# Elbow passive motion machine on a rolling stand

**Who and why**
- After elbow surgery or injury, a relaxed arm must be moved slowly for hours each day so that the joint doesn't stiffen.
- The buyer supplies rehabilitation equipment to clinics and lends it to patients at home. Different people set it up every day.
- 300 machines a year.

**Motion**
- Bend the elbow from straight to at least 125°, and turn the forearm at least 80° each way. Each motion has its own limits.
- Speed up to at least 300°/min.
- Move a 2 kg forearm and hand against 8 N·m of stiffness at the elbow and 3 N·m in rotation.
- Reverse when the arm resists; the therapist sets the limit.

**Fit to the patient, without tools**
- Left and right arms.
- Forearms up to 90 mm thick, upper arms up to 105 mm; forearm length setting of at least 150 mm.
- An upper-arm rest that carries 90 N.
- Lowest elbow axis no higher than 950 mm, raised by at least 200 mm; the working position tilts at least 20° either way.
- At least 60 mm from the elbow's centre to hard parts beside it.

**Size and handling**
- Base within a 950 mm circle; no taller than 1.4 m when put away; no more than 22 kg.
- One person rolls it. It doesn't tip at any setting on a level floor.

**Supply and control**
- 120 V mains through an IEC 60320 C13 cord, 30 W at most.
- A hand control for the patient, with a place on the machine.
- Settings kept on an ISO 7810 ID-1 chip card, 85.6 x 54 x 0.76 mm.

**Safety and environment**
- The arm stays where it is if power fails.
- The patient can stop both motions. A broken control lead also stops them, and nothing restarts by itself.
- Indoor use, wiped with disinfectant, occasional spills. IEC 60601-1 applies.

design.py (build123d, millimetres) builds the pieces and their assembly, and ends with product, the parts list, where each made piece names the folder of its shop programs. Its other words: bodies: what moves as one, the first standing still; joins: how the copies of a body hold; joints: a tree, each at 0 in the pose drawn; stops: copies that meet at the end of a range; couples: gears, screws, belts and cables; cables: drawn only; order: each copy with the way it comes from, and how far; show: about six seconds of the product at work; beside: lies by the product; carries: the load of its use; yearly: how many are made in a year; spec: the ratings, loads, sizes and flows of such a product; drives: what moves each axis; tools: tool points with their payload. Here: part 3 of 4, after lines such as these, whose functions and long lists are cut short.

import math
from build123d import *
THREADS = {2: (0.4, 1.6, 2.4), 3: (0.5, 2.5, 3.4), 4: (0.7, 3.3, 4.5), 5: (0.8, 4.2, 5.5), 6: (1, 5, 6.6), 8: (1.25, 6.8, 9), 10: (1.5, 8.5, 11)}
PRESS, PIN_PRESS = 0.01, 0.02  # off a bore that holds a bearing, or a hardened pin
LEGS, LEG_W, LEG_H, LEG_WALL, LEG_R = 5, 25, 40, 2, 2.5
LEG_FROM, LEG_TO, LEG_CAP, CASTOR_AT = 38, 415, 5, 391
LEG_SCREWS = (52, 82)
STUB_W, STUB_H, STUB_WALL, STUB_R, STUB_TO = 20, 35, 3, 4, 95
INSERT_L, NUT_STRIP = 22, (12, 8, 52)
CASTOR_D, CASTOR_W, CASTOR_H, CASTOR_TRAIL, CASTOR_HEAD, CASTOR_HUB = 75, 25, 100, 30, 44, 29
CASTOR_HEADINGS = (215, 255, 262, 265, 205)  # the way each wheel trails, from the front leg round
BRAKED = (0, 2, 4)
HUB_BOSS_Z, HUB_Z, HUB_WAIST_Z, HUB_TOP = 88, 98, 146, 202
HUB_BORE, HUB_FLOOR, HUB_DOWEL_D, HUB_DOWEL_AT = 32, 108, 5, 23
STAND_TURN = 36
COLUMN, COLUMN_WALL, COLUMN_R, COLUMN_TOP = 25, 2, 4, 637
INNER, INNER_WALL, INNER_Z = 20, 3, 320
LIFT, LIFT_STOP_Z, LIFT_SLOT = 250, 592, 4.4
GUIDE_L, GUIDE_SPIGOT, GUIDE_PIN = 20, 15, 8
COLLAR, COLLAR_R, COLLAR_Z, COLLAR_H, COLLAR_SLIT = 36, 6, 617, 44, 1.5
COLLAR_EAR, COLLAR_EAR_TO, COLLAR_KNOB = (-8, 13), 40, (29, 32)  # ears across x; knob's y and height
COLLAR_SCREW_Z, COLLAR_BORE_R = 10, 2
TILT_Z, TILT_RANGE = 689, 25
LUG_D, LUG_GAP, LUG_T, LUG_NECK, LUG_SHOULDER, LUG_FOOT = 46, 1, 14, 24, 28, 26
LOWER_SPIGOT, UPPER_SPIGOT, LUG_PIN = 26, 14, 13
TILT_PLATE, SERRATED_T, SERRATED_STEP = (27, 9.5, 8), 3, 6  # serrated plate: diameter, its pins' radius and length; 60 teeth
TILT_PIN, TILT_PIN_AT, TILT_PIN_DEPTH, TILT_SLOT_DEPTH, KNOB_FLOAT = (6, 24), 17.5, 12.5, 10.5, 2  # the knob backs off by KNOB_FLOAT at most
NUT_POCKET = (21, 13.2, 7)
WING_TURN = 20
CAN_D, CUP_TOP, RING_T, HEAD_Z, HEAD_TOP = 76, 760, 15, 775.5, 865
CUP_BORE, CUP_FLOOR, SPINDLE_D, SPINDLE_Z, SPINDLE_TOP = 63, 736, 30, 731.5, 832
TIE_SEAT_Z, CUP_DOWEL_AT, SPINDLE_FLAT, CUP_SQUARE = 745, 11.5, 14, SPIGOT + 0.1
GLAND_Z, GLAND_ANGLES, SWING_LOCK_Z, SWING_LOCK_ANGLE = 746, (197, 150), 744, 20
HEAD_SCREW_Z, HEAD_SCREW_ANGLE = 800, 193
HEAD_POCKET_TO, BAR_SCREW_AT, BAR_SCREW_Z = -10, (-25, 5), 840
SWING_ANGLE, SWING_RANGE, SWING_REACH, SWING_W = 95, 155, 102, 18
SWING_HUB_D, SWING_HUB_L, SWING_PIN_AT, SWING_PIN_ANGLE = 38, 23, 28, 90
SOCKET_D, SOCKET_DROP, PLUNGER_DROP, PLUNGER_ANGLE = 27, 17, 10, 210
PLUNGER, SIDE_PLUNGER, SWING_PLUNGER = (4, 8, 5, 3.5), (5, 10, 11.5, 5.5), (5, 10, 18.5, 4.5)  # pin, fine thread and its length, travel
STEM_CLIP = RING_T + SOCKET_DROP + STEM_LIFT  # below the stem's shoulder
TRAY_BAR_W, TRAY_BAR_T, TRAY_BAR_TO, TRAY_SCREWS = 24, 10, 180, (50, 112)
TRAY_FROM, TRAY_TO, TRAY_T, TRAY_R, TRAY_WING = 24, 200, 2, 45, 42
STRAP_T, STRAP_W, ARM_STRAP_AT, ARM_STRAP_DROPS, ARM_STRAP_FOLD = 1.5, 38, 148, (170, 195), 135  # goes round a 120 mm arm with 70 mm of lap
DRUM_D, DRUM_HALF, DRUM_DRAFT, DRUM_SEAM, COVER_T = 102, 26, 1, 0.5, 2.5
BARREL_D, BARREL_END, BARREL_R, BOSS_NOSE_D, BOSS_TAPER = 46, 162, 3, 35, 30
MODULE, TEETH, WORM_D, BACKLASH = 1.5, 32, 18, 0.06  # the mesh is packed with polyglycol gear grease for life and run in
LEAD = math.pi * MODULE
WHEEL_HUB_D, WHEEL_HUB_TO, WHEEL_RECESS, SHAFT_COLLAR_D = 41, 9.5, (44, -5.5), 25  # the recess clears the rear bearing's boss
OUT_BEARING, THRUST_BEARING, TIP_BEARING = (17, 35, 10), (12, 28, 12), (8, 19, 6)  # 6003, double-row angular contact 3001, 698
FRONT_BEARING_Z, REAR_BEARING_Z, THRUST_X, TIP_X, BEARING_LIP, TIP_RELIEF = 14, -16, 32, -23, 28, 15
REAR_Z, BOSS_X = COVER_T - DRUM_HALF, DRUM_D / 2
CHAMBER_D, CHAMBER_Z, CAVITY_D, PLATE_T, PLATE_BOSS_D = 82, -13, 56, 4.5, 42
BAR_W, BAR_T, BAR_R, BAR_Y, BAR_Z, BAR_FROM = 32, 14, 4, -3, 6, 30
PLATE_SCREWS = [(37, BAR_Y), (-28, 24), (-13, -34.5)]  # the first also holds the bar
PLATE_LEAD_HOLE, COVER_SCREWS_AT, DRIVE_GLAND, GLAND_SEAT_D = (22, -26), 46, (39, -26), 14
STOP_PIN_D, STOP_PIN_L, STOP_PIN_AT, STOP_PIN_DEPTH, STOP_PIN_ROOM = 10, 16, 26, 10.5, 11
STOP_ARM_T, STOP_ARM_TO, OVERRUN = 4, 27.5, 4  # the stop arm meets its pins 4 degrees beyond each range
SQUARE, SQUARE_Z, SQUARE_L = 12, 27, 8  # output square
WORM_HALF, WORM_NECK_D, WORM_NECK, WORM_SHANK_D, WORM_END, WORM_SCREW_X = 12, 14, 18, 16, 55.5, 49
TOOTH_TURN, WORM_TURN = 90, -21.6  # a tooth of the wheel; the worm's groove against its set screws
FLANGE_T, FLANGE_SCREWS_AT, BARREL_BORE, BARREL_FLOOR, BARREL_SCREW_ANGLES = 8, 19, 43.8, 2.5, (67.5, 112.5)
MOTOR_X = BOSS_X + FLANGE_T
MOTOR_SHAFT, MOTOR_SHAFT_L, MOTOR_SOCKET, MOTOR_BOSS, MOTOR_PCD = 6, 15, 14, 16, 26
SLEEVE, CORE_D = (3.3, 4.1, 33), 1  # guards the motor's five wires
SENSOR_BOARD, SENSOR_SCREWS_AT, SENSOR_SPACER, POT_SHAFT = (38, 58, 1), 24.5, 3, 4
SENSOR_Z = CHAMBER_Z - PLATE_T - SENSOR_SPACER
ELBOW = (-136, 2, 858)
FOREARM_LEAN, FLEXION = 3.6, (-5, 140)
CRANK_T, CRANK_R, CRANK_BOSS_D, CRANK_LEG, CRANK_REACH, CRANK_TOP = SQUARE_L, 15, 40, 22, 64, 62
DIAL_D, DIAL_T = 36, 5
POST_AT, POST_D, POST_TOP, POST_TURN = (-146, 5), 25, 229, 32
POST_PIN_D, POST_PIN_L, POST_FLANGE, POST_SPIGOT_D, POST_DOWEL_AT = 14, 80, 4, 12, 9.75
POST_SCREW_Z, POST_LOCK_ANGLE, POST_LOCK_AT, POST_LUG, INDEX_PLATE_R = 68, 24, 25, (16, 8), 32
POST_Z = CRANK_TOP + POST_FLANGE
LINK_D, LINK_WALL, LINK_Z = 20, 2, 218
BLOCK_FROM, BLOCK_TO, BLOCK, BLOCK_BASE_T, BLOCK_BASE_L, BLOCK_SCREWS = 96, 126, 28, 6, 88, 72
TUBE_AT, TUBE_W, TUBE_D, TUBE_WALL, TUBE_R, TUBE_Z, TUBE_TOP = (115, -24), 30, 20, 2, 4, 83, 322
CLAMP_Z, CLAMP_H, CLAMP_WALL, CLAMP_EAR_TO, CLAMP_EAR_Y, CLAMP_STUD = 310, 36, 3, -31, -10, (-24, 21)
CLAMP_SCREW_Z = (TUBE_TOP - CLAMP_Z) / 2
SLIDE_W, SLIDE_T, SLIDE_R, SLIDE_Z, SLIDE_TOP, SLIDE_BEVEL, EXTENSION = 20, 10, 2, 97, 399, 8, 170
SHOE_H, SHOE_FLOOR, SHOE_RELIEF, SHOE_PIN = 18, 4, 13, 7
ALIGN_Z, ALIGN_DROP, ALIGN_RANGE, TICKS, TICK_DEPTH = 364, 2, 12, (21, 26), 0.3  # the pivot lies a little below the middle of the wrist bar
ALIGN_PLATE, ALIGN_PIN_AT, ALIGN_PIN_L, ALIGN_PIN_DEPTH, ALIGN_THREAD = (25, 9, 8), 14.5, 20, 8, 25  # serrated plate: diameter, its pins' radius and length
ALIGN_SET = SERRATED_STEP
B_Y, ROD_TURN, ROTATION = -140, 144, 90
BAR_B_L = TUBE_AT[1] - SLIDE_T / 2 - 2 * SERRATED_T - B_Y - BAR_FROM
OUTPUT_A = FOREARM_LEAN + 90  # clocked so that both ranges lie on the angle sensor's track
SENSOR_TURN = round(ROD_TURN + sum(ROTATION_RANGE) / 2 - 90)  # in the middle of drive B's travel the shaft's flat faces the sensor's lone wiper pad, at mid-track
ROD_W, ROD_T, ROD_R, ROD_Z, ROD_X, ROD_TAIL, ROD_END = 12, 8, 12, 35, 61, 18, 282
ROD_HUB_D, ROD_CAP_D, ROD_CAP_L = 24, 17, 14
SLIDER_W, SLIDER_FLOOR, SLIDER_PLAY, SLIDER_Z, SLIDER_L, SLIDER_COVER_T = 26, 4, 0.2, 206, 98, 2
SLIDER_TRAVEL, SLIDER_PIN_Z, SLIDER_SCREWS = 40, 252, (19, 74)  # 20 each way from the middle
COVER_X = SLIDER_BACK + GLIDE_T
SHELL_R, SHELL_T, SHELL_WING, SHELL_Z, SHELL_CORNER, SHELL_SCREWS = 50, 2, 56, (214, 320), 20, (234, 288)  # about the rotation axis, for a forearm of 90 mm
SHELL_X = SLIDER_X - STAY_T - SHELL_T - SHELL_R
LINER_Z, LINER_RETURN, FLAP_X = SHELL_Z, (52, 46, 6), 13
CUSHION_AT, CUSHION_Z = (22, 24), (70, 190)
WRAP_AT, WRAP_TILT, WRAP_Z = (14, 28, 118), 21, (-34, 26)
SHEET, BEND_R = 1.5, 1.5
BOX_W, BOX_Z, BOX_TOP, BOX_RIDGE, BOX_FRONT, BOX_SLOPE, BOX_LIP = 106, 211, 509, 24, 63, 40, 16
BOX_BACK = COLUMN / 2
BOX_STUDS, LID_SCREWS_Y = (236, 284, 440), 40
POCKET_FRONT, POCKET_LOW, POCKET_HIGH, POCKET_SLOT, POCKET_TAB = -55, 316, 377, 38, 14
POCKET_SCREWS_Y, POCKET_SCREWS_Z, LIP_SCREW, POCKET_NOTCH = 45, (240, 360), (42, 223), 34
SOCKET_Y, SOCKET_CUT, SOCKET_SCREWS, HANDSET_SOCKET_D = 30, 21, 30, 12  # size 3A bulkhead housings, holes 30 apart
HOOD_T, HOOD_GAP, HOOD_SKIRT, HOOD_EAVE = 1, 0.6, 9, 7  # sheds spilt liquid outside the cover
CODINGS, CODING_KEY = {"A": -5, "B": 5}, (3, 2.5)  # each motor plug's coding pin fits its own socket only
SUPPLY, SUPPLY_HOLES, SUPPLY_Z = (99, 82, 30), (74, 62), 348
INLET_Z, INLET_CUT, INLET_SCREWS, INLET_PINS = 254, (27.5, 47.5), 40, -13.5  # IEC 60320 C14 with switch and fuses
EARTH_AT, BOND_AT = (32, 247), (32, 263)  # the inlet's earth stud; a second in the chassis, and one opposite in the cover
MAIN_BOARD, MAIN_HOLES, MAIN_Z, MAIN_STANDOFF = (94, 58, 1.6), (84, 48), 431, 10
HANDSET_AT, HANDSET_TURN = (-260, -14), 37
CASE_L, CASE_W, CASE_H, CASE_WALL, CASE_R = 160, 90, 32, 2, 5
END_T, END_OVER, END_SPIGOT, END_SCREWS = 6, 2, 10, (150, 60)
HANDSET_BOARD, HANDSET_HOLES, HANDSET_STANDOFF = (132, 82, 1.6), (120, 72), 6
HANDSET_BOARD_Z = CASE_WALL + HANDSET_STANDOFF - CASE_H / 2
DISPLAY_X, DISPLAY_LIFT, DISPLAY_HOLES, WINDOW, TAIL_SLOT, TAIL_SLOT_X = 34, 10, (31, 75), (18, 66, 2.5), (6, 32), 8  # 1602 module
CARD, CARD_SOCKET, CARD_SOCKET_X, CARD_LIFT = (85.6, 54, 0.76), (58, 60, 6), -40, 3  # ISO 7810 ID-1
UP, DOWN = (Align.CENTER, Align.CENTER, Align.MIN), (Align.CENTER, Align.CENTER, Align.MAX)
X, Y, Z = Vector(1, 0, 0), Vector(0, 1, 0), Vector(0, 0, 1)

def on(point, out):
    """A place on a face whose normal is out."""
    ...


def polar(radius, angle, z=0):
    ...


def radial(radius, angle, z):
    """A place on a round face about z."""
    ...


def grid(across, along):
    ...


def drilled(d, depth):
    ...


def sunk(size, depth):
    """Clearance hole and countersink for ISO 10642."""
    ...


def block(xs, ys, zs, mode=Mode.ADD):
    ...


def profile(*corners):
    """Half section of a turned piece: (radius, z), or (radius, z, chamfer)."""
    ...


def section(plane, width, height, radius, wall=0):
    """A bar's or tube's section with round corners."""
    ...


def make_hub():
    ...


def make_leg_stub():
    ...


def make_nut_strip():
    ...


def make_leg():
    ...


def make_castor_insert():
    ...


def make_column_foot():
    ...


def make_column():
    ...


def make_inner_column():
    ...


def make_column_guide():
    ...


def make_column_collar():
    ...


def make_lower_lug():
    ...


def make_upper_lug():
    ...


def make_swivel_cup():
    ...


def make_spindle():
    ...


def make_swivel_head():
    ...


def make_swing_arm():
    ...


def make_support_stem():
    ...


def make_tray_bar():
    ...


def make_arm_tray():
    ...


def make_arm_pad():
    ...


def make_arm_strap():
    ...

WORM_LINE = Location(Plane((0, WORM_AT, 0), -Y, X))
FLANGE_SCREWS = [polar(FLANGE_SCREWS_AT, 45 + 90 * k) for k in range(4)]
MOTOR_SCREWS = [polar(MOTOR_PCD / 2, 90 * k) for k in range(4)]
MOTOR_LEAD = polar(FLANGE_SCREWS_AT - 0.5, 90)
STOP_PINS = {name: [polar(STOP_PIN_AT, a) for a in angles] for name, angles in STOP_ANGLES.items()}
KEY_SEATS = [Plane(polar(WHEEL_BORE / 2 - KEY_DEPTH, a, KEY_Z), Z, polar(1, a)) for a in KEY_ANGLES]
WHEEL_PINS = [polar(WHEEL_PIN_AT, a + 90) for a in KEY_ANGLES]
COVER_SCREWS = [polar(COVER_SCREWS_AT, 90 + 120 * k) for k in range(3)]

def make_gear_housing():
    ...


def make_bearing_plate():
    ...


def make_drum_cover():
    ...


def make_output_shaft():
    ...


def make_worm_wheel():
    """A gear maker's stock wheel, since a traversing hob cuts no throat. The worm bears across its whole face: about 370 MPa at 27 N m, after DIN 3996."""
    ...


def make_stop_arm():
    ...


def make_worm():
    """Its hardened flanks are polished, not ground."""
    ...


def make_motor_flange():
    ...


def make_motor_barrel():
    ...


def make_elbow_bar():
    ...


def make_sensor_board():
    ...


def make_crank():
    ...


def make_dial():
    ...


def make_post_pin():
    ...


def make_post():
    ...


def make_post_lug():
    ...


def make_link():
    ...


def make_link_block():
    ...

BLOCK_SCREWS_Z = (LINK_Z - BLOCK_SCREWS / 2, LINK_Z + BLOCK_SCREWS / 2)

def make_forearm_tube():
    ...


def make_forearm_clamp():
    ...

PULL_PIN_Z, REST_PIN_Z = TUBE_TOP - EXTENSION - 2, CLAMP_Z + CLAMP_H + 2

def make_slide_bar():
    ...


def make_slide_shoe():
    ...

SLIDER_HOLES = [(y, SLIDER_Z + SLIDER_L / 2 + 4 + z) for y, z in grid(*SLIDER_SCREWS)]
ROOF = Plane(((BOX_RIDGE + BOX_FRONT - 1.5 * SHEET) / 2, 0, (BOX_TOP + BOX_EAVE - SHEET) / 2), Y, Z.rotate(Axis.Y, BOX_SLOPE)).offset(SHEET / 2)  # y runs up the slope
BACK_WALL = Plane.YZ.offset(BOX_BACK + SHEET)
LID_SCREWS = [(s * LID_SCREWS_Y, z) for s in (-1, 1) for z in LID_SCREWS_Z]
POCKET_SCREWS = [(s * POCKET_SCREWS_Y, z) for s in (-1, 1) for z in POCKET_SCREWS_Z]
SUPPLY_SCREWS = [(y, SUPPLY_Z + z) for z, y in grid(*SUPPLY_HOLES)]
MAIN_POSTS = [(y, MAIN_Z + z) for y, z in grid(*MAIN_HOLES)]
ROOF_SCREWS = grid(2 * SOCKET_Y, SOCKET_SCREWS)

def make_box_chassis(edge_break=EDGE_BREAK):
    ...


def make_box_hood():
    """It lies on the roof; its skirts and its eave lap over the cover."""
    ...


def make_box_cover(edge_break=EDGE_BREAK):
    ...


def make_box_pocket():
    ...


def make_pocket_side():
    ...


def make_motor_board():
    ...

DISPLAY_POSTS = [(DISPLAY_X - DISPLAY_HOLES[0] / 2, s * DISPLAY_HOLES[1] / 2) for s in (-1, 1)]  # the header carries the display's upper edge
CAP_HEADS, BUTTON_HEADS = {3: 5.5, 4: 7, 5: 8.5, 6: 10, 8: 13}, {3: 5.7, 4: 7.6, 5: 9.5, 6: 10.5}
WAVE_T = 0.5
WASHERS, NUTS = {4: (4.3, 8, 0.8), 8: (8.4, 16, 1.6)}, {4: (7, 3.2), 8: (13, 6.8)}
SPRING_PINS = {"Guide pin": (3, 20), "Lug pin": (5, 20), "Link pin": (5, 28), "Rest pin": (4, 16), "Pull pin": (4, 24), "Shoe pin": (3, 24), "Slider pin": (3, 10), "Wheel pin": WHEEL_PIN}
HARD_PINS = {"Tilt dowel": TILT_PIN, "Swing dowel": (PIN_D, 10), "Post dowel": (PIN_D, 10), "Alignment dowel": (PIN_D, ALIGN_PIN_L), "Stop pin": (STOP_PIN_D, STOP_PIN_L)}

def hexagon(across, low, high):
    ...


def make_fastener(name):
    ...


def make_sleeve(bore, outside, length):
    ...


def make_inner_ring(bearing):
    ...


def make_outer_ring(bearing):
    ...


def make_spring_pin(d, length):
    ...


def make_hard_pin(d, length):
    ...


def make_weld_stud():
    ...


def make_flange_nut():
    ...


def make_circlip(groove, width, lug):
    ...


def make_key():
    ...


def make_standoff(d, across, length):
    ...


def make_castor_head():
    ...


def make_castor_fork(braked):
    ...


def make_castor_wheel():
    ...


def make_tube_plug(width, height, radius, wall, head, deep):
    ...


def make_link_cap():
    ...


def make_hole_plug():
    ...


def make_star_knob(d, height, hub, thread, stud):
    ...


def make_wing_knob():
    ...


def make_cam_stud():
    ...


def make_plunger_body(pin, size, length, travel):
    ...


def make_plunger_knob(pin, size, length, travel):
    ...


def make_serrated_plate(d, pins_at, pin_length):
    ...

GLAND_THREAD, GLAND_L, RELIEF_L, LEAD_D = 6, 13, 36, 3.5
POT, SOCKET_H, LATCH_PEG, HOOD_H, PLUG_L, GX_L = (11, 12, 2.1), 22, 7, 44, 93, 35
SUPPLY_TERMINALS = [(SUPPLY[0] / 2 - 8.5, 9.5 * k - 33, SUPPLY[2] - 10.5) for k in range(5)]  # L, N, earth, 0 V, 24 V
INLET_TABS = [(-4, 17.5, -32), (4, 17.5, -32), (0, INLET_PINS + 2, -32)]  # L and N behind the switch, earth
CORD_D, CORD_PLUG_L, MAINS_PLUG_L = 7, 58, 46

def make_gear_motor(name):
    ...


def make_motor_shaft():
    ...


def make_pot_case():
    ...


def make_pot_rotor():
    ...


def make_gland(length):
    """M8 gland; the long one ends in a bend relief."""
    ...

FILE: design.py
def make_motor_socket(name):
    with BuildPart() as socket:
        extrude(section(Plane.XY, 28, 40, 6), 3)
        extrude(section(Plane.XY, 26, 24, 3), SOCKET_H)
        extrude(section(Plane.XY.offset(SOCKET_H), 21.4, 21.4, 1), -10, mode=Mode.SUBTRACT)
        with Locations((CODINGS[name], 21.4 / 2 - CODING_KEY[1] / 2, SOCKET_H - 10)):
            Box(*CODING_KEY, 8, align=UP)
        extrude(section(Plane.XY, SOCKET_CUT - 0.6, SOCKET_CUT - 0.6, 1.5), -8)
        for s in (-1, 1):  # the latch's two arms
            with BuildSketch(Plane.YZ.offset(13 * s)):
                with Locations((0, SOCKET_H - 1)):
                    SlotOverall(26, 9, rotation=90)
                with Locations((0, SOCKET_H + LATCH_PEG)):
                    Circle(2.1, mode=Mode.SUBTRACT)
            extrude(amount=1.2 * s)
        with Locations((0, -SOCKET_SCREWS / 2), (0, SOCKET_SCREWS / 2)):
            Hole(THREADS[3][2] / 2)
    return socket.part


def make_motor_plug(name):
    neck = SOCKET_H + HOOD_H
    with BuildPart() as plug:
        for z, size, radius in ((SOCKET_H, 25.9, 3), (neck - 14, 25.9, 5), (neck, 22, 10)):
            with BuildSketch(Plane.XY.offset(z)):
                RectangleRounded(size, size, radius)
        loft(ruled=True)
        extrude(section(Plane.XY.offset(SOCKET_H), 21.4, 21.4, 1), -9)
        with Locations((CODINGS[name], 21.4 / 2 - CODING_KEY[1] / 2, SOCKET_H - 10)):
            Box(CODING_KEY[0] + 0.4, CODING_KEY[1] + 0.4, 8.4, align=UP, mode=Mode.SUBTRACT)
        with Locations(on((0, 0, SOCKET_H + LATCH_PEG), X)):
            Cylinder(2, 27.2)
        extrude(*hexagon(24, neck + 8, PLUG_L - 5))
        revolve(profile((0, neck), (10, neck), (10, PLUG_L - 5), (11.5, PLUG_L - 5), (8, PLUG_L), (0, PLUG_L)))
        with Locations((0, 0, PLUG_L)):
            drilled(LEAD_D + 0.2, 20)
    return plug.part


def make_gx_socket():
    with BuildPart() as socket:
        revolve(profile((0, -10), (3.5, -10), (3.5, -6.5), (6, -6.5), (6, -2), (7.5, -2), (7.5, 0), (6, 0), (6, 9.5, 0.4), (4.8, 9.5), (4.8, 1), (0, 1)))
    return socket.part


def make_gx_nut():
    return make_standoff(HANDSET_SOCKET_D, 14, 2)


def make_gx_plug():
    with BuildPart() as plug:
        revolve(profile((0, 1), (4.65, 1), (4.65, 9.6), (6, 9.6), (6, 4.5), (7.5, 4.5), (7.5, 13), (6.5, 13), (6.5, 24), (4.5, 27), (4.5, GX_L), (LEAD_D / 2 + 0.1, GX_L),
                        (LEAD_D / 2 + 0.1, 24), (0, 24)))
    return plug.part


def make_power_supply():
    length, width, height = SUPPLY
    with BuildPart() as supply:
        block((-length / 2, length / 2 - 17), (-width / 2, width / 2), (0, height))
        Box(length, width, 1.5, align=UP)
        block((length / 2 - 17, length / 2 - 2), (-38.5, 10.5), (0, height - 13))
        with Locations(*SUPPLY_TERMINALS):
            Cylinder(3.3, 2.5, align=DOWN)
        with Locations((-8.5, 0, height)), GridLocations(12, 12, 6, 6):
            drilled(7, 1)
        with Locations(*grid(*SUPPLY_HOLES)):
            Cylinder(3.5, 4, align=UP)
            Cylinder(3 / 2, 3, align=UP, mode=Mode.SUBTRACT)
    return supply.part


def c13(grip=0):
    """Section of the IEC 60320 C13 connector."""
    a, b = 12.3 + grip, 8.3 + grip
    return Face(Wire.make_polygon([(-a, -b), (a, -b), (a, b - 5), (a - 5, b), (5 - a, b), (-a, b - 5)]))


def make_mains_inlet():
    with BuildPart() as inlet:
        with BuildSketch():
            RectangleRounded(31, 51.5, 2)
            SlotCenterToCenter(INLET_SCREWS, 10)
        extrude(amount=3)
        extrude(section(Plane.XY, INLET_CUT[0] - 0.4, INLET_CUT[1] - 0.4, 2.3), -24)
        extrude(Pos(0, INLET_PINS, 3) * c13(), -16.5, dir=Z, mode=Mode.SUBTRACT)
        block((-9.6, 9.6), (7.5, 20.5), (-6, 3), Mode.SUBTRACT)
        block((-12, 12), (-3.7, 4.3), (3, 3.6))  # fuse drawer
        with Locations(*INLET_TABS):
            Box(0.8, 4.8, 8, align=UP)
        with Locations((-INLET_SCREWS / 2, 0, 3), (INLET_SCREWS / 2, 0, 3)):
            sunk(3, 3)
        with BuildSketch(Plane.XZ.offset(-14)):  # rocker, switched on
            Polygon((-9.6, -6), (9.6, -6), (8.8, 3.6), (0, 4), (-8.8, 6.5), align=None)
        extrude(amount=6.3, both=True)
    return inlet.part


def make_cord_plug():
    with BuildPart() as plug:
        extrude(Pos(0, 0, 4) * c13(2 * PRESS), -17, dir=Z)
        for z, size, radius in ((3.7, (26, 18), 3), (26, (24, 16), 5), (38, (12, 12), 5.5), (CORD_PLUG_L, (9.5, 9.5), 4.5)):
            with BuildSketch(Plane.XY.offset(z)):
                RectangleRounded(*size, radius)
        loft(ruled=True)
        for z in range(40, CORD_PLUG_L - 2, 4):  # ribs of the bend relief
            revolve(profile((CORD_D / 2 + 0.5, z), (CORD_D + 2, z), (CORD_D + 2, z + 1.8), (CORD_D / 2 + 0.5, z + 1.8)), mode=Mode.SUBTRACT)
    return plug.part


def make_mains_plug():
    with BuildPart() as plug:
        for z, size, radius in ((0, (26, 27), 7), (8, (26, 27), 7), (26, (14, 13), 5), (MAINS_PLUG_L, (9.5, 9.5), 4.5)):
            with BuildSketch(Plane.XY.offset(z)):
                RectangleRounded(*size, radius)
        loft(ruled=True)
        with Locations((-6.35, 5.2), (6.35, 5.2)):
            Box(1.5, 6.35, 17.5, align=DOWN)
        with Locations((0, -6.7)):
            Cylinder(2.4, 20.6, align=DOWN)
    return plug.part


def make_ring_terminal():
    with BuildPart() as terminal:
        Cylinder(4, 0.75, align=UP)
        block((0, 8), (-1.4, 1.4), (0, 0.75))
        with Locations(on((7, 0, 1.65), X)):
            Cylinder(2.15, 10, align=UP)
        Hole(4.3 / 2)
    return terminal.part


def make_display():
    with BuildPart() as display:
        Box(36, 80, 1.6, align=UP)
        Box(24.3, 71.3, 9.2, align=UP)
        with Locations(*grid(*DISPLAY_HOLES)):
            Hole(2.5 / 2)
    return display.part


def make_key_foil():
    with BuildPart() as foil:
        extrude(section(Plane.XY, CASE_L - 10, CASE_W - 2 * CASE_R - 2, 5), 0.6)
        extrude(section(Plane((DISPLAY_X, 0, 0)), WINDOW[0] - 3, WINDOW[1] - 3, 1), 0.6, mode=Mode.SUBTRACT)
        with BuildSketch(Plane.XY.offset(0.6)):
            with Locations((-34, 0)), GridLocations(20, 22, 4, 3):
                RectangleRounded(14, 16, 3)
        extrude(amount=0.5)
    return foil.part


def make_card_socket():
    with BuildPart() as socket:
        Box(*CARD_SOCKET, align=UP)
        block((-CARD_SOCKET[0] / 2, CARD_SOCKET[0] / 2 - 4), (-CARD[1] / 2 - 0.2, CARD[1] / 2 + 0.2), (CARD_LIFT, CARD_LIFT + CARD[2] + 0.2), Mode.SUBTRACT)
        for x, lead in ((0, 1), (1.5, 0)):  # its own lead-in
            with BuildSketch(Plane((x - CARD_SOCKET[0] / 2, 0, CARD_LIFT + CARD[2] / 2 + 0.1), Y, X)):
                Rectangle(CARD[1] + 0.4 + 2 * lead, CARD[2] + 0.2 + 2 * lead)
        loft(mode=Mode.SUBTRACT)
    return socket.part


CLIP_GAP = 9


def make_lead_clip():
    with BuildPart() as clip:
        with BuildSketch():
            SlotCenterToCenter(CLIP_GAP, 9)
            with GridLocations(CLIP_GAP, 0, 2, 1):
                Circle(LEAD_D / 2, mode=Mode.SUBTRACT)
        extrude(amount=5, both=True)
    return clip.part


# Frames

STAND = Rot(0, 0, STAND_TURN)
KNUCKLE = STAND * Pos(0, 0, TILT_Z)
SWING = STAND * Pos(0, 0, CUP_TOP) * Rot(0, 0, SWING_ANGLE)
STEM = SWING * Pos(SWING_REACH, 0, RING_T)
DRIVE_A = STAND * Location(Plane(ELBOW, X, -Y))
FOREARM = STAND * Pos(ELBOW[0], 0, ELBOW[2]) * Rot(0, -FOREARM_LEAN, 0)
SIDE = FOREARM * Pos(POST_AT) * Rot(0, 0, POST_TURN)
POST, LINK, TUBE = SIDE * Pos(0, 0, POST_Z), SIDE * Pos(0, 0, LINK_Z), SIDE * Pos(TUBE_AT)
CLAMP = TUBE * Pos(0, 0, CLAMP_Z)
CAM = CLAMP * Location(Plane((CLAMP_STUD[0], TUBE_D / 2 + CLAMP_WALL, CLAMP_STUD[1]), X, Y))
ALIGN = SIDE * Pos(TUBE_AT[0], B_Y, ALIGN_Z) * Rot(0, ALIGN_SET, 0)
DRIVE_B = ALIGN * Location(Plane((-BAR_Y, 0, BAR_Z + ALIGN_DROP), Y, -Z))
HAND = DRIVE_B * Rot(0, 0, ROD_TURN)
SHELL = HAND * Pos(SHELL_X, 0, 0)
WRAPPED = HAND * Pos(WRAP_AT) * Rot(0, -WRAP_TILT, 0)
BAR = Pos(BAR_FROM, BAR_Y, BAR_Z)
LUG = POST * Rot(0, 0, POST_LOCK_ANGLE)
PLUNGERS = {"support": SWING * Pos(SWING_REACH, 0) * radial(SOCKET_D / 2, PLUNGER_ANGLE, -PLUNGER_DROP), "side": LUG * Pos(POST_LOCK_AT, 0, POST_LUG[1]),
            "swing": STAND * radial(CAN_D / 2, SWING_LOCK_ANGLE, SWING_LOCK_Z)}
CUP_GLANDS = [STAND * radial(CAN_D / 2, a, GLAND_Z) for a in GLAND_ANGLES]
WALL, TOP = STAND * Location(BACK_WALL), STAND * Location(ROOF)
SOCKETS = {name: TOP * Pos(s * SOCKET_Y, 0, HOOD_T) for name, s in (("A", 1), ("B", -1))}
POWER = WALL * Pos(0, SUPPLY_Z) * Rot(0, 0, -90)
CONTROL = WALL * Pos(0, MAIN_Z, MAIN_STANDOFF - SHEET)
INLET = STAND * Location(Plane((BOX_FRONT, 0, INLET_Z), Y, X))
EARTHS = [WALL * Pos(EARTH_AT) * Rot(0, 0, -90), WALL * Pos(BOND_AT) * Rot(0, 0, 90), STAND * Location(Plane((BOX_FRONT - SHEET, *BOND_AT), Z, -X))]
HANDSET = Pos(*HANDSET_AT, CASE_H / 2 + END_OVER) * Rot(0, 0, HANDSET_TURN)
HANDSET_GLAND = HANDSET * on((CASE_L / 2 + END_T, 0, 0), X)
CLIP = STAND * Pos(-145, 40, 658) * Rot(0, 0, -STAND_TURN)
BOX_CLIP = STAND * Location(Plane((123, 16, 426), Y, (0.3, 0, 1)))
MAINS_PLUG = on((-150, -520, 13.5), (1, 0.35, 0))
LEG_LINES = [Rot(0, 0, -90 + k * 360 / LEGS) * Pos(0, 0, CASTOR_H + LEG_H / 2) for k in range(LEGS)]
CASTORS = [Pos(polar(CASTOR_AT, -90 + k * 360 / LEGS, CASTOR_H)) * Rot(0, 0, heading) for k, heading in enumerate(CASTOR_HEADINGS)]


# Where each copy sits, on which body, and how it gets there, in the order of assembly.
# Set screws, stop screws, castor stems and the fixed screws of the drives and the forearm frame go in with medium thread lock

PLACES, BODIES, JOINS = {}, {"frame": []}, []


def at(place, *point):
    return [round(v, 3) for v in (place * Pos(*point or (0, 0, 0))).position]


def along(place, way=Z):
    return [round(v, 6) for v in (place * Pos(way)).position - place.position]


def last(piece):
    return f"{piece}-{len(PLACES[piece])}"


def fit(piece, body, place, **joins):
    """One more copy; each keyword is a join to the latest copy of the piece, or pieces, that it names."""
    PLACES.setdefault(piece, []).append(place)
    BODIES.setdefault(body, []).append(last(piece))
    for how, others in joins.items():
        JOINS.extend([last(piece), other if other[-1].isdigit() else last(other), how] for other in others.split(", "))
    return last(piece)


def put(piece, body, *places, way=Z, travel=40, words={}, **joins):
    return [{"put": [fit(piece, body, place, **joins)], "from": along(place, way), "travel": travel, **words} for place in places]


def unit(place, *parts, way=Z, travel=40):
    """The fixed and the moving parts of a bought unit: (piece, body)."""
    return [{"put": [fit(piece, body, place) for piece, body in parts], "from": along(place, way), "travel": travel}]


def group(name, place, way, travel, *steps, **words):
    steps = sum(steps, [])
    steps[0] = {"put": steps[0]["put"]}
    return [{"group": name, "steps": steps}, {"put": ["@" + name], "from": along(place, way), "travel": travel, **words}]


def bearing(name, place, fixed, turning, way, travel):
    return unit(place, (f"{name} outer ring", fixed), (f"{name} inner ring", turning), way=way, travel=travel)


def wrapped(piece, body, place, **joins):
    return [{"put": [fit(piece, body, place, **joins)], "in_place": "wound"}]


def leg(k):
    line, kind = LEG_LINES[k], "Brake castor" if k in BRAKED else "Castor"
    floor = line * Pos(0, 0, (STUB_H - LEG_H) / 2 + LEG_WALL)
    return [
        *put("Leg stub", "frame", floor, way=X, weld="Hub"),
        *put("Nut strip", "frame", floor * Pos(0, 0, STUB_WALL + (NUT_STRIP[1] - STUB_H) / 2), way=X, travel=60, weld="Leg stub"),
        *put("Leg", "frame", line, way=X, travel=70),
        *put("Leg screw", "frame", *[line * on((x, 0, -LEG_H / 2), -Z) for x in LEG_SCREWS]),
        *put("Castor insert", "frame", floor * Pos(CASTOR_AT, 0), way=X, travel=45),
        *unit(CASTORS[k], (f"{kind} head", "frame"), (f"{kind} fork", f"fork {k + 1}"), (f"{kind} wheel", f"wheel {k + 1}"), way=-Z),
        *put("Leg cap", "frame", line * Location(Plane((LEG_TO, 0, 0), Y, X)), press="Leg"),
    ]

def drive(name, frame, fixed, turning, angle, bar, motor, shaft):
    """One worm drive with its bar; angle is where the output stands. The wheel goes in first, and the worm is screwed into its throat."""
    line, out, rotor = frame * WORM_LINE, frame * Rot(0, 0, angle), f"worm {name}"
    worm = line * Rot(0, 0, angle * TEETH + WORM_TURN)
    rear, sensor = CHAMBER_Z - PLATE_T, Pos(0, 0, SENSOR_Z - SENSOR_BOARD[2])
    sensor_screws = [(0, s * SENSOR_SCREWS_AT) for s in (-1, 1)]
    steps = [
        *put("Gear housing", fixed, frame),
        *put("Stop pin", fixed, *[frame * on(p + Z * (FRONT_BEARING_Z + STOP_PIN_DEPTH), -Z) for p in STOP_PINS[name]], travel=55, press="Gear housing"),
        *bearing("Tip bearing", line * Pos(0, 0, TIP_X), fixed, rotor, Z, 80),
        *bearing("Output bearing", frame * Pos(0, 0, FRONT_BEARING_Z), fixed, turning, -Z, 55),
        *group(f"output {name}", frame, -Z, 65,
               put("Output shaft", turning, out),
               put("Key", turning, *[out * Location(seat) for seat in KEY_SEATS]),
               put("Worm wheel", turning, out, way=-Z, press="Output shaft"),
               put("Stop arm", turning, out * Pos(0, 0, WHEEL_HUB_TO)),
               put("Wheel pin", turning, *[out * Pos(p + Z * (WHEEL_HUB_TO + STOP_ARM_T)) for p in WHEEL_PINS], press="Worm wheel, Stop arm")),
        *group(f"motor {name}", line, Z, 80,
               unit(line, (motor, fixed)),
               put("Motor flange", fixed, line, way=-Z),
               put("Motor screw", fixed, *[line * on(p + Z * (MOTOR_X - 4), -Z) for p in MOTOR_SCREWS]),
               group(f"worm {name}", line, -Z, 30,
                     put("Worm", rotor, worm),
                     bearing("Thrust bearing", line * Pos(0, 0, THRUST_X), fixed, rotor, Z, 30),
                     put("Worm circlip", rotor, worm * Pos(0, 0, THRUST_X + THRUST_BEARING[2]), snap="Worm")),
               put("Worm screw", rotor, worm * radial(MOTOR_SHAFT / 2 + 3.5, 0, WORM_SCREW_X), worm * radial(MOTOR_SHAFT / 2 + 4, 90, WORM_SCREW_X)),
               lead=round(LEAD, 4), at=at(line)),
        *put("Flange screw", fixed, *[line * Pos(p + Z * MOTOR_X) for p in FLANGE_SCREWS], travel=115),
        *put("Wire sleeve", fixed, line * Pos(MOTOR_LEAD + Z * (MOTOR_X + 1 - SLEEVE[2])), press="Motor flange"),
        *put(bar, fixed, frame * BAR, way=X, glue="Gear housing"),  # epoxy takes up the play
        *group(f"plate {name}", frame, -Z, 30, put("Bearing plate", fixed, frame), bearing("Output bearing", frame * Pos(0, 0, REAR_BEARING_Z), fixed, turning, Z, 20)),
        *put("Plate screw", fixed, *[frame * on((*p, rear), -Z) for p in PLATE_SCREWS]),
        *put("Sensor spacer", fixed, *[frame * on((*p, rear), -Z) for p in sensor_screws]),
        *group(f"sensor {name}", frame, -Z, 20, put("Sensor board", fixed, frame * sensor), put("Angle sensor", fixed, frame * Pos(0, 0, SENSOR_Z) * Rot(0, 0, SENSOR_TURN), solder="Sensor board")),
        *put("Sensor screw", fixed, *[frame * sensor * on(p, -Z) for p in sensor_screws]),
        *put("Gland", fixed, frame * on((*DRIVE_GLAND, 0), X)),
        *put("Drum cover", fixed, frame, way=-Z),
        *put("Cover screw", fixed, *[frame * on(p - Z * DRUM_HALF, -Z) for p in COVER_SCREWS]),
        *put("Motor barrel", fixed, line, travel=115),
        *put("Barrel screw", fixed, *[line * radial(BARREL_D / 2, a, BOSS_X + FLANGE_T / 2) for a in BARREL_SCREW_ANGLES]),
    ]
    next(s for s in steps if s.get("group") == f"motor {name}")["steps"][0]["put"].append(fit(shaft, rotor, worm))
    next(s for s in steps if s.get("group") == f"sensor {name}")["steps"][1]["put"].append(fit("Sensor rotor", turning, out * Pos(0, 0, SENSOR_Z)))
    front = f"Output bearing outer ring-{len(PLACES['Output bearing outer ring']) - 1}"
    JOINS.extend([[front, last("Gear housing"), "press"], [last("Output bearing outer ring"), last("Bearing plate"), "press"], [last("Tip bearing outer ring"), last("Gear housing"), "press"],
                  [last("Thrust bearing inner ring"), last("Worm"), "press"], [front.replace("outer", "inner"), last("Output shaft"), "press"]])
    return steps


def clinched(sheet, *places, **words):
    return put("Clinch nut", "frame", *places, travel=5, words=words, press=sheet)


def earthed(sheet, place):
    """A stud on a patch that is masked from the paint."""
    return [
        *put("Earth stud", "frame", place * Pos(0, 0, -SHEET), way=-Z, press=sheet),
        *put("Earth washer", "frame", place, travel=15),
        *put("Earth terminal", "frame", place * Pos(0, 0, WASHERS[4][2]), travel=15),
        *put("Earth nut", "frame", place * Pos(0, 0, WASHERS[4][2] + 0.75), travel=15),
    ]


def plunger(name, body, fixed, knob):
    return unit(PLUNGERS[name], (fixed, body), (knob, f"{name} plunger"), travel=26)


def base():
    return [
        {"put": [fit("Hub", "frame", Location())]},
        *[step for k in range(LEGS) for step in leg(k)],
        *put("Hub dowel", "frame", STAND * Pos(-HUB_DOWEL_AT, 0, HUB_TOP - 10), press="Hub"),
        *group("column", STAND, Z, 100, put("Column foot", "frame", STAND), put("Column", "frame", STAND, weld="Column foot"),
               put("Chassis stud", "frame", *[STAND * radial(COLUMN / 2, 0, z) for z in BOX_STUDS], weld="Column")),
        *put("Base knob", "frame", on((0, 0, HUB_BOSS_Z), -Z), travel=45),
    ]


def electronics():
    out = lambda p, z=0: WALL * Pos(*p, z)
    tabs = lambda s: [STAND * on((BOX_BACK - SHEET, s * POCKET_SCREWS_Y, z), -X) for z in POCKET_SCREWS_Z]
    return [
        *group("chassis", STAND, X, 60,
               put("Box chassis", "frame", STAND),
               put("Board standoff", "frame", *[out(p, -SHEET) for p in MAIN_POSTS], way=-Z, press="Box chassis"),
               clinched("Box chassis", *[TOP * on((*p, -SHEET), -Z) for p in ROOF_SCREWS], path=[along(TOP, -3 * Z), along(STAND, -50 * Z), along(STAND, 50 * X)]),
               clinched("Box chassis", *[STAND * on((BOX_FRONT - 2 * SHEET, *p), -X) for p in LID_SCREWS]),
               *[earthed("Box chassis", place) for place in EARTHS[:2]],
               put("Power supply", "frame", POWER, travel=55),
               put("Supply screw", "frame", *[WALL * on((*p, -SHEET), -Z) for p in SUPPLY_SCREWS]),
               put("Programmer socket", "frame", TOP * Pos(0, 0, -SHEET), way=-Z, travel=12, words={"path": [along(TOP, -12 * Z), along(STAND, -40 * Z), along(STAND, 50 * X)]}),
               put("Box hood", "frame", STAND, way=ROOF.z_dir, glue="Box chassis"),  # bedded in sealant, as are the sockets
               put("Socket nut", "frame", TOP * Pos(0, 0, HOOD_T)),
               put("Motor socket", "frame", SOCKETS["A"]),
               put("Wrist socket", "frame", SOCKETS["B"]),
               put("Socket screw", "frame", *[TOP * Pos(*p, HOOD_T + 3) for p in ROOF_SCREWS])),
        *put("Chassis nut", "frame", *[out((0, z)) for z in BOX_STUDS], travel=55),
        *put("Motor board", "frame", CONTROL, travel=45),
        *put("Board screw", "frame", *[CONTROL * Pos(*p, MAIN_BOARD[2]) for p in grid(*MAIN_HOLES)], travel=50),
        *group("pocket", STAND, -X, 70, put("Box pocket", "frame", STAND),
               clinched("Box pocket", *tabs(-1), *[STAND * on((POCKET_FRONT + 2 * SHEET + 0.2, s * LIP_SCREW[0], LIP_SCREW[1]), X) for s in (-1, 1)])),
        *group("pocket side", STAND, Y, 40, put("Pocket side", "frame", STAND), clinched("Pocket side", *tabs(1))),
        *put("Pocket screw", "frame", *[out(p) for p in POCKET_SCREWS], travel=55),
        *put("Lip screw", "frame", *[STAND * on((POCKET_FRONT, s * LIP_SCREW[0], LIP_SCREW[1]), -X) for s in (-1, 1)]),
        *group("cover", STAND, -ROOF.y_dir, 80, put("Box cover", "frame", STAND),
               clinched("Box cover", *[INLET * on((s * INLET_SCREWS / 2, 0, -SHEET), -Z) for s in (-1, 1)]), earthed("Box cover", EARTHS[2])),
        *put("Lid screw", "frame", *[STAND * on((BOX_FRONT, *p), X) for p in LID_SCREWS]),
        *put("Mains inlet", "frame", INLET),
        *put("Inlet screw", "frame", *[INLET * Pos(s * INLET_SCREWS / 2, 0, 3) for s in (-1, 1)]),
    ]


def column():
    collar, plate = STAND * Pos(0, 0, COLLAR_Z), Location(Plane((0, 0, 0), X, Y))
    upper, knob = KNUCKLE * Rot(180, 0, 0), KNUCKLE * Location(Plane((0, -LUG_GAP - LUG_T, 0), X, -Y))
    return [
        *group("inner column", STAND, Z, COLUMN_TOP - INNER_Z + GUIDE_L + 5,
               put("Inner column", "inner column", STAND),
               put("Lower lug", "inner column", KNUCKLE, glue="Inner column"),  # epoxy takes up the play
               put("Lug pin", "inner column", KNUCKLE * radial(INNER / 2, 90, -LUG_SHOULDER - LUG_PIN), press="Lower lug"),
               put("Column collar", "frame", collar, way=-Z, travel=TILT_Z - INNER_Z),
               put("Column guide", "inner column", STAND * Pos(0, 0, INNER_Z), way=-Z),
               put("Guide pin", "inner column", STAND * radial(INNER / 2, 90, INNER_Z + GUIDE_PIN), press="Column guide")),
        *put("Collar screw", "frame", collar * radial(COLLAR / 2 - 1, 0, COLLAR_SCREW_Z)),
        *put("Lift stop screw", "frame", STAND * radial(COLUMN / 2, 180, LIFT_STOP_Z)),
        *put("Height knob", "frame", collar * on((COLLAR_EAR[0], *COLLAR_KNOB), -X)),
        *put("Tilt dowel", "inner column", KNUCKLE * on((0, LUG_GAP + TILT_PIN_DEPTH, TILT_PIN_AT), -Y), press="Lower lug"),
        *put("Tilt nut", "inner column", KNUCKLE * Location(Plane((0, LUG_GAP + LUG_T - NUT_POCKET[2], 0), Z, Y))),
        *put("Serrated plate", "inner column", KNUCKLE * plate, way=-Z, press="Lower lug"),
        *group("upper lug", KNUCKLE, -Y, 30, put("Upper lug", "head", upper), put("Serrated plate", "head", upper * plate, way=-Z, press="Upper lug")),
        *put("Tilt washer", "inner column", knob),
        *put("Wing knob", "inner column", knob * Pos(0, 0, WASHERS[8][2]) * Rot(0, 0, -WING_TURN)),
        *put("Knob nut", "inner column", KNUCKLE * Location(Plane((0, LUG_GAP + LUG_T - NUT_POCKET[2] + NUTS[8][1] + KNOB_FLOAT, 0), Z, Y))),  # bonded on the stud with strong thread lock
    ]


def cylinder():
    return [
        *put("Swivel cup", "head", STAND),
        *put("Cup dowel", "head", STAND * Pos(CUP_DOWEL_AT, 0, SPINDLE_Z - 6), press="Swivel cup"),
        *put("Spindle", "head", STAND * Rot(0, 0, HEAD_SCREW_ANGLE)),
        *put("Tie screw", "head", STAND * Pos(0, 0, TIE_SEAT_Z), travel=115),
        *put("Bend relief gland", "head", *CUP_GLANDS),
        *put("Swing arm", "swing arm", SWING, travel=100),
        *plunger("swing", "head", "Swing lock", "Swing lock knob"),
        *group("drive A", STAND, Z, 65,
               drive("A", DRIVE_A, "head", "crank", OUTPUT_A, "Elbow bar", "Gear motor", "Motor shaft"),
               put("Swivel head", "head", STAND, way=X, travel=60),
               put("Bar screw", "head", STAND * on((*BAR_SCREW_AT, BAR_SCREW_Z), -Z), travel=90),
               put("Swing dowel", "head", STAND * on(polar(SWING_PIN_AT, SWING_PIN_ANGLE, HEAD_Z + 7), -Z), press="Swivel head")),
        *put("Head screw", "head", STAND * radial(SPINDLE_FLAT + 20, HEAD_SCREW_ANGLE, HEAD_SCREW_Z)),
    ]


def support():
    tray = STEM * Pos(0, 0, TRAY_BAR_T)
    return [
        *put("Support stem", "support", STEM, travel=60),
        *put("Stem circlip", "support", STEM * Pos(0, 0, -STEM_CLIP - 1), way=-Z, snap="Support stem"),
        *plunger("support", "swing arm", "Plunger body", "Plunger knob"),
        *put("Tray bar", "support", STEM),
        *put("Stem screw", "support", tray),
        *put("Arm tray", "support", tray),
        *put("Tray screw", "support", *[tray * Pos(x, 0, TRAY_T) for x in TRAY_SCREWS]),
        *put("Arm pad", "support", tray * Pos(0, 0, TRAY_T), glue="Arm tray"),  # on adhesive hook tape, and comes off for washing
        *put("Arm strap", "support", STEM * Pos(ARM_STRAP_AT, 0), way=Y, glue="Tray bar"),  # on adhesive hook tape
    ]


def forearm():
    dial, middle = DRIVE_A * Pos(0, 0, SQUARE_Z + CRANK_T), (BLOCK_FROM + BLOCK_TO) / 2
    end, back = DRIVE_B * BAR * Location(Plane((BAR_B_L, 0, ALIGN_DROP), Z, X)), TUBE * Location(Plane((0, SLIDE_T / 2, ALIGN_Z), -X, Y))
    return [
        *group("crank", FOREARM, -Y, 150, put("Crank", "crank", FOREARM), put("Post pin", "crank", POST, weld="Crank")),
        *put("Dial", "crank", dial),
        *put("Dial screw", "crank", dial * Pos(0, 0, DIAL_T)),
        *group("post", SIDE, Z, 90,
               put("Post", "post", POST),
               put("Link", "post", LINK, way=X, weld="Post"),
               put("Post lug", "post", LUG, way=X, weld="Post"),
               put("Post dowel", "post", POST * on((-POST_DOWEL_AT, 0, 7.5), -Z), press="Post"),
               put("Link block", "post", LINK, way=X, glue="Link"),  # epoxy takes up the play
               put("Link pin", "post", LINK * Pos(middle, 0, BLOCK / 2), press="Link block"),
               put("Link cap", "post", LINK * on((BLOCK_TO, 0, 0), X), press="Link")),
        *put("Post screw", "post", POST * radial(POST_D / 2 - 0.8, POST_LOCK_ANGLE, POST_SCREW_Z)),
        *plunger("side", "post", "Side plunger body", "Side plunger knob"),
        *put("Forearm tube", "post", TUBE, way=-Y),
        *put("Block screw", "post", *[TUBE * on((0, TUBE_D / 2 - TUBE_WALL, z), -Y) for z in BLOCK_SCREWS_Z]),
        *put("Hole plug", "post", *[TUBE * radial(TUBE_D / 2, 270, z) for z in BLOCK_SCREWS_Z], snap="Forearm tube"),
        *put("Tube cap", "post", TUBE * Pos(0, 0, TUBE_Z) * Rot(180, 0, 0), travel=9, press="Forearm tube", words={"path": [along(TUBE, -8.5 * Z), along(TUBE, -40 * Y)]}),
        *group("slide", TUBE, Z, TUBE_TOP - SLIDE_Z + 10,
               put("Slide bar", "slide", TUBE),
               put("Alignment plate", "slide", TUBE * Location(Plane((0, -SLIDE_T / 2 - SERRATED_T, ALIGN_Z), Z, Y)), way=-Z, press="Slide bar"),
               put("Forearm clamp", "post", CLAMP, way=-Z, travel=CLAMP_Z + CLAMP_H - SLIDE_Z + 5),
               put("Rest pin", "slide", TUBE * on((0, 16 - SLIDE_T / 2, REST_PIN_Z), Y), press="Slide bar"),
               put("Pull pin", "slide", TUBE * radial(12, 0, PULL_PIN_Z), press="Slide bar"),
               put("Slide shoe", "slide", TUBE * Pos(0, 0, SLIDE_Z), way=-Z),
               put("Shoe pin", "slide", TUBE * radial(12, 0, SLIDE_Z + SHOE_PIN), press="Slide bar")),
        *put("Clamp screw", "post", CLAMP * radial(TUBE_D / 2 + CLAMP_WALL, 270, CLAMP_SCREW_Z)),
        *unit(CAM, ("Cam stud", "post"), ("Cam lever", "cam lever")),
        *group("drive B", TUBE, -Y, 20,
               drive("B", DRIVE_B, "drive B", "hand", ROD_TURN, "Wrist bar", "Wrist motor", "Wrist motor shaft"),
               put("Alignment plate", "drive B", end * Pos(0, 0, SERRATED_T) * Rot(180, 0, 0), way=-Z, press="Wrist bar"),
               put("Alignment dowel", "drive B", end * Pos(-ALIGN_PIN_AT, 0, -ALIGN_PIN_DEPTH), press="Wrist bar")),
        *put("Alignment washer", "drive B", back),
        *put("Spring washer", "drive B", back * Pos(0, 0, WASHERS[8][2])),
        *put("Alignment screw", "drive B", back * Pos(0, 0, WASHERS[8][2] + WAVE_T), travel=45),  # greased, since it is loosened to set the alignment
    ]


def hand():
    cap, cushion, seat = HAND * Pos(0, 0, ROD_Z + ROD_T), HAND * Pos(CUSHION_AT), math.sqrt(SHELL_R**2 - (BUTTON_HEADS[4] / 2) ** 2)
    return [
        *put("Rod hub", "hand", HAND),
        *put("Support rod", "hand", HAND, travel=12),
        *put("Rod cap", "hand", cap),
        *put("Rod screw", "hand", cap * Pos(0, 0, ROD_CAP_L - 6)),
        *put("Slider pin", "hand", HAND * on((COVER_X + SLIDER_COVER_T - 0.2, 0, SLIDER_PIN_Z), X), press="Support rod"),
        *group("slider", HAND, -X, 15, put("Slider", "slider", HAND), put("Slider pad", "slider", HAND, way=X, travel=15)),
        *put("Slider liner", "slider", HAND, way=X, travel=15),
        *put("Slider cover", "slider", HAND, way=X, travel=15),
        *group("stay", HAND, -X, 15, put("Hand stay", "slider", HAND), put("Palm grip", "slider", cushion, way=-Z, travel=60, glue="Hand stay")),
        *put("Slider screw", "slider", *[HAND * on((COVER_X + SLIDER_COVER_T, *p), X) for p in SLIDER_HOLES]),
        *put("Forearm shell", "slider", SHELL, way=-X),
        *put("Shell screw", "slider", *[SHELL * on((seat, 0, z), -X) for z in SHELL_SCREWS]),
        *put("Shell liner", "slider", SHELL, way=-X, glue="Forearm shell"),  # on adhesive hook tape, and comes off for washing
        *put("Forearm flap", "slider", HAND * Pos(FLAP_X, 0) * Rot(0, 0, 90), way=Y, sew="Shell liner"),  # along one edge, so that it opens
        *wrapped("Forearm strap", "slider", SHELL, sew="Forearm flap"),  # both straps close by hook and loop
        *put("Palm cushion", "slider", cushion, cushion * Rot(0, 0, 180), way=Y, travel=60, glue="Palm grip"),  # two halves that are closed round the grip and held by hook tape
        *put("Hand wrap", "slider", WRAPPED, way=Y, travel=60, sew="Palm cushion-1"),
        *put("Hand flap", "slider", WRAPPED * Rot(0, 0, 180), way=Y, travel=60, sew="Hand wrap"),  # along one edge: it opens, and closes over the back of the hand
        *wrapped("Hand strap", "slider", WRAPPED, sew="Hand wrap"),
    ]


def programmer():
    board, face = HANDSET * Pos(0, 0, HANDSET_BOARD_Z), HANDSET * Pos(0, 0, HANDSET_BOARD_Z + HANDSET_BOARD[2])
    under = lambda places: [HANDSET * on((*p, -CASE_H / 2), -Z) for p in places]
    return group(
        "programmer", HANDSET, -Y, 200,
        put("Programmer case", "programmer", HANDSET),
        group("programmer board", HANDSET, X, CASE_L,
              put("Programmer board", "programmer", board),
              put("Card socket", "programmer", face * Pos(CARD_SOCKET_X, 0), solder="Programmer board"),
              put("Case standoff", "programmer", *[board * on(p, -Z) for p in grid(*HANDSET_HOLES)]),
              put("Programmer board screw", "programmer", *[face * Pos(p) for p in grid(*HANDSET_HOLES)]),
              put("Display standoff", "programmer", *[face * Pos(p) for p in DISPLAY_POSTS]),
              put("Display screw", "programmer", *[board * on(p, -Z) for p in DISPLAY_POSTS]),
              put("Display", "programmer", face * Pos(DISPLAY_X, 0, DISPLAY_LIFT)),
              put("Display screw", "programmer", *[face * Pos(*p, DISPLAY_LIFT + 1.6) for p in DISPLAY_POSTS])),
        put("Case screw", "programmer", *under(grid(*HANDSET_HOLES))),
        put("Display pane", "programmer", HANDSET * Pos(DISPLAY_X, 0, CASE_H / 2 - CASE_WALL)),
        put("Key foil", "programmer", HANDSET * Pos(0, 0, CASE_H / 2), glue="Programmer case, Display pane"),
        put("Programmer lead end", "programmer", HANDSET * Pos(CASE_L / 2, 0), way=X),
        put("Programmer card end", "programmer", HANDSET * Rot(0, 0, 180) * Pos(CASE_L / 2, 0), way=X),
        put("End screw", "programmer", *under(grid(*END_SCREWS))),
        put("Bend relief gland", "programmer", HANDSET_GLAND),
    )


def plugs():
    return [
        *put("Motor plug", "frame", SOCKETS["A"], snap="Motor socket"),
        *put("Wrist plug", "frame", SOCKETS["B"], snap="Wrist socket"),
        *put("Programmer plug", "frame", TOP * Pos(0, 0, -SHEET)),
        *put("Cord plug", "frame", INLET * Pos(0, INLET_PINS), press="Mains inlet"),  # held by the spring of its contacts
        *put("Mains plug", "frame", MAINS_PLUG),
        *put("Lead clip", "head", CLIP),  # both only hang on the two leads
        *put("Lead clip", "frame", BOX_CLIP),
    ]


ORDER = [*base(), *electronics(), *column(), *cylinder(), *support(), *forearm(), *hand(), *programmer(), *plugs()]


def copies(piece, part):
    return [place * part for place in PLACES[piece]]


def standard(piece):
    return copies(piece, make_fastener(piece))


if __name__ == "__main__":
    assembly = Compound(children=[
        *copies("Hub", make_hub()),  # Hub
        *copies("Leg stub", make_leg_stub()),  # Leg stub
        *copies("Nut strip", make_nut_strip()),  # Nut strip
        *copies("Leg", make_leg()),  # Leg
        *standard("Leg screw"),  # Leg screw
        *copies("Castor insert", make_castor_insert()),  # Castor insert
        *copies("Brake castor head", make_castor_head()),  # Brake castor head
        *copies("Brake castor fork", make_castor_fork(True)),  # Brake castor fork
        *copies("Brake castor wheel", make_castor_wheel()),  # Brake castor wheel
        *copies("Leg cap", make_tube_plug(LEG_W, LEG_H, LEG_R, LEG_WALL, LEG_CAP, 12)),  # Leg cap
        *copies("Castor head", make_castor_head()),  # Castor head
        *copies("Castor fork", make_castor_fork(False)),  # Castor fork
        *copies("Castor wheel", make_castor_wheel()),  # Castor wheel
        *standard("Hub dowel"),  # Hub dowel
        *copies("Column foot", make_column_foot()),  # Column foot
        *copies("Column", make_column()),  # Column
        *copies("Chassis stud", make_weld_stud()),  # Chassis stud
        *copies("Base knob", make_star_knob(50, 34, 18, 10, 40)),  # Base knob
        *copies("Box chassis", make_box_chassis()),  # Box chassis
        *standard("Board standoff"),  # Board standoff
        *standard("Clinch nut"),  # Clinch nut
        *standard("Earth stud"),  # Earth stud
        *copies("Earth washer", make_sleeve(*WASHERS[4])),  # Earth washer
        *copies("Earth terminal", make_ring_terminal()),  # Earth terminal
        *standard("Earth nut"),  # Earth nut
        *copies("Power supply", make_power_supply()),  # Power supply
        *standard("Supply screw"),  # Supply screw
        *copies("Programmer socket", make_gx_socket()),  # Programmer socket
        *copies("Socket nut", make_gx_nut()),  # Socket nut
        *copies("Box hood", make_box_hood()),  # Box hood
        *copies("Motor socket", make_motor_socket("A")),  # Motor socket
        *copies("Wrist socket", make_motor_socket("B")),  # Wrist socket
        *standard("Socket screw"),  # Socket screw
        *copies("Chassis nut", make_flange_nut()),  # Chassis nut
        *copies("Motor board", make_motor_board()),  # Motor board
        *standard("Board screw"),  # Board screw
        *copies("Box pocket", make_box_pocket()),  # Box pocket
        *copies("Pocket side", make_pocket_side()),  # Pocket side
        *standard("Pocket screw"),  # Pocket screw
        *standard("Lip screw"),  # Lip screw
        *copies("Box cover", make_box_cover()),  # Box cover
        *standard("Lid screw"),  # Lid screw
        *copies("Mains inlet", make_mains_inlet()),  # Mains inlet
        *standard("Inlet screw"),  # Inlet screw
        *copies("Inner column", make_inner_column()),  # Inner column
        *copies("Lower lug", make_lower_lug()),  # Lower lug
        *copies("Lug pin", make_spring_pin(*SPRING_PINS["Lug pin"])),  # Lug pin
        *copies("Column collar", make_column_collar()),  # Column collar
        *copies("Column guide", make_column_guide()),  # Column guide
        *copies("Guide pin", make_spring_pin(*SPRING_PINS["Guide pin"])),  # Guide pin
        *standard("Collar screw"),  # Collar screw
        *standard("Lift stop screw"),  # Lift stop screw
        *copies("Height knob", make_star_knob(40, 26, 14, 8, 20)),  # Height knob
        *copies("Tilt dowel", make_hard_pin(*HARD_PINS["Tilt dowel"])),  # Tilt dowel
        *standard("Tilt nut"),  # Tilt nut
        *copies("Serrated plate", make_serrated_plate(*TILT_PLATE)),  # Serrated plate
        *copies("Upper lug", make_upper_lug()),  # Upper lug
        *standard("Tilt washer"),  # Tilt washer
        *copies("Wing knob", make_wing_knob()),  # Wing knob
        *standard("Knob nut"),  # Knob nut
        *copies("Swivel cup", make_swivel_cup()),  # Swivel cup
        *standard("Cup dowel"),  # Cup dowel
        *copies("Spindle", make_spindle()),  # Spindle
        *standard("Tie screw"),  # Tie screw
        *copies("Bend relief gland", make_gland(RELIEF_L)),  # Bend relief gland
        *copies("Swing arm", make_swing_arm()),  # Swing arm
        *copies("Swing lock", make_plunger_body(*SWING_PLUNGER)),  # Swing lock
        *copies("Swing lock knob", make_plunger_knob(*SWING_PLUNGER)),  # Swing lock knob
        *copies("Gear housing", make_gear_housing()),  # Gear housing
        *copies("Stop pin", make_hard_pin(*HARD_PINS["Stop pin"])),  # Stop pin
        *copies("Tip bearing outer ring", make_outer_ring(TIP_BEARING)),  # Tip bearing outer ring
        *copies("Tip bearing inner ring", make_inner_ring(TIP_BEARING)),  # Tip bearing inner ring
        *copies("Gear motor", make_gear_motor("A")),  # Gear motor
        *copies("Wrist motor", make_gear_motor("B")),  # Wrist motor
        *copies("Motor flange", make_motor_flange()),  # Motor flange
        *standard("Motor screw"),  # Motor screw
        *copies("Worm", make_worm()),  # Worm
        *copies("Thrust bearing outer ring", make_outer_ring(THRUST_BEARING)),  # Thrust bearing outer ring
        *copies("Thrust bearing inner ring", make_inner_ring(THRUST_BEARING)),  # Thrust bearing inner ring
        *copies("Worm circlip", make_circlip(11.5, 1.8, 3.3)),  # Worm circlip
        *standard("Worm screw"),  # Worm screw
        *standard("Flange screw"),  # Flange screw
        *copies("Wire sleeve", make_sleeve(*SLEEVE)),  # Wire sleeve
        *copies("Output bearing outer ring", make_outer_ring(OUT_BEARING)),  # Output bearing outer ring
        *copies("Output bearing inner ring", make_inner_ring(OUT_BEARING)),  # Output bearing inner ring
        *copies("Output shaft", make_output_shaft()),  # Output shaft
        *copies("Key", make_key()),  # Key
        *copies("Worm wheel", make_worm_wheel()),  # Worm wheel
        *copies("Wheel pin", make_spring_pin(*SPRING_PINS["Wheel pin"])),  # Wheel pin
        *copies("Stop arm", make_stop_arm()),  # Stop arm
        *copies("Elbow bar", make_elbow_bar()),  # Elbow bar
        *copies("Bearing plate", make_bearing_plate()),  # Bearing plate
        *standard("Plate screw"),  # Plate screw
        *copies("Sensor spacer", make_sleeve(3.2, 6, SENSOR_SPACER)),  # Sensor spacer
        *copies("Sensor board", make_sensor_board()),  # Sensor board
        *copies("Angle sensor", make_pot_case()),  # Angle sensor
        *standard("Sensor screw"),  # Sensor screw
        *copies("Gland", make_gland(GLAND_L)),  # Gland
        *copies("Drum cover", make_drum_cover()),  # Drum cover
        *standard("Cover screw"),  # Cover screw
        *copies("Motor barrel", make_motor_barrel()),  # Motor barrel
        *standard("Barrel screw"),  # Barrel screw
        *copies("Motor shaft", make_motor_shaft()),  # Motor shaft
        *copies("Wrist motor shaft", make_motor_shaft()),  # Wrist motor shaft
        *copies("Sensor rotor", make_pot_rotor()),  # Sensor rotor
        *copies("Swivel head", make_swivel_head()),  # Swivel head
        *standard("Bar screw"),  # Bar screw
        *copies("Swing dowel", make_hard_pin(*HARD_PINS["Swing dowel"])),  # Swing dowel
        *standard("Head screw"),  # Head screw
        *copies("Support stem", make_support_stem()),  # Support stem
        *copies("Stem circlip", make_circlip(15.2, 2.2, 3.7)),  # Stem circlip
        *copies("Plunger body", make_plunger_body(*PLUNGER)),  # Plunger body
        *copies("Plunger knob", make_plunger_knob(*PLUNGER)),  # Plunger knob
        *copies("Tray bar", make_tray_bar()),  # Tray bar
        *standard("Stem screw"),  # Stem screw
        *copies("Arm tray", make_arm_tray()),  # Arm tray
        *standard("Tray screw"),  # Tray screw
        *copies("Arm pad", make_arm_pad()),  # Arm pad
        *copies("Arm strap", make_arm_strap()),  # Arm strap

        *copies("Crank", make_crank()),  # Crank
        *copies("Post pin", make_post_pin()),  # Post pin
        *copies("Dial", make_dial()),  # Dial
        *standard("Dial screw"),  # Dial screw
        *copies("Post", make_post()),  # Post
        *copies("Link", make_link()),  # Link
        *copies("Post lug", make_post_lug()),  # Post lug
        *copies("Side plunger body", make_plunger_body(*SIDE_PLUNGER)),  # Side plunger body
        *copies("Side plunger knob", make_plunger_knob(*SIDE_PLUNGER)),  # Side plunger knob
        *copies("Post dowel", make_hard_pin(*HARD_PINS["Post dowel"])),  # Post dowel
        *copies("Link block", make_link_block()),  # Link block
        *copies("Link pin", make_spring_pin(*SPRING_PINS["Link pin"])),  # Link pin
        *copies("Link cap", make_link_cap()),  # Link cap
        *standard("Post screw"),  # Post screw
        *copies("Forearm tube", make_forearm_tube()),  # Forearm tube
        *standard("Block screw"),  # Block screw
        *copies("Hole plug", make_hole_plug()),  # Hole plug
        *copies("Tube cap", make_tube_plug(TUBE_W, TUBE_D, TUBE_R, TUBE_WALL, 2.5, 8)),  # Tube cap
        *copies("Slide bar", make_slide_bar()),  # Slide bar
        *copies("Forearm clamp", make_forearm_clamp()),  # Forearm clamp
        *copies("Rest pin", make_spring_pin(*SPRING_PINS["Rest pin"])),  # Rest pin
        *copies("Pull pin", make_spring_pin(*SPRING_PINS["Pull pin"])),  # Pull pin
        *copies("Slide shoe", make_slide_shoe()),  # Slide shoe
        *copies("Shoe pin", make_spring_pin(*SPRING_PINS["Shoe pin"])),  # Shoe pin
        *standard("Clamp screw"),  # Clamp screw
        *copies("Cam stud", make_cam_stud()),  # Cam stud
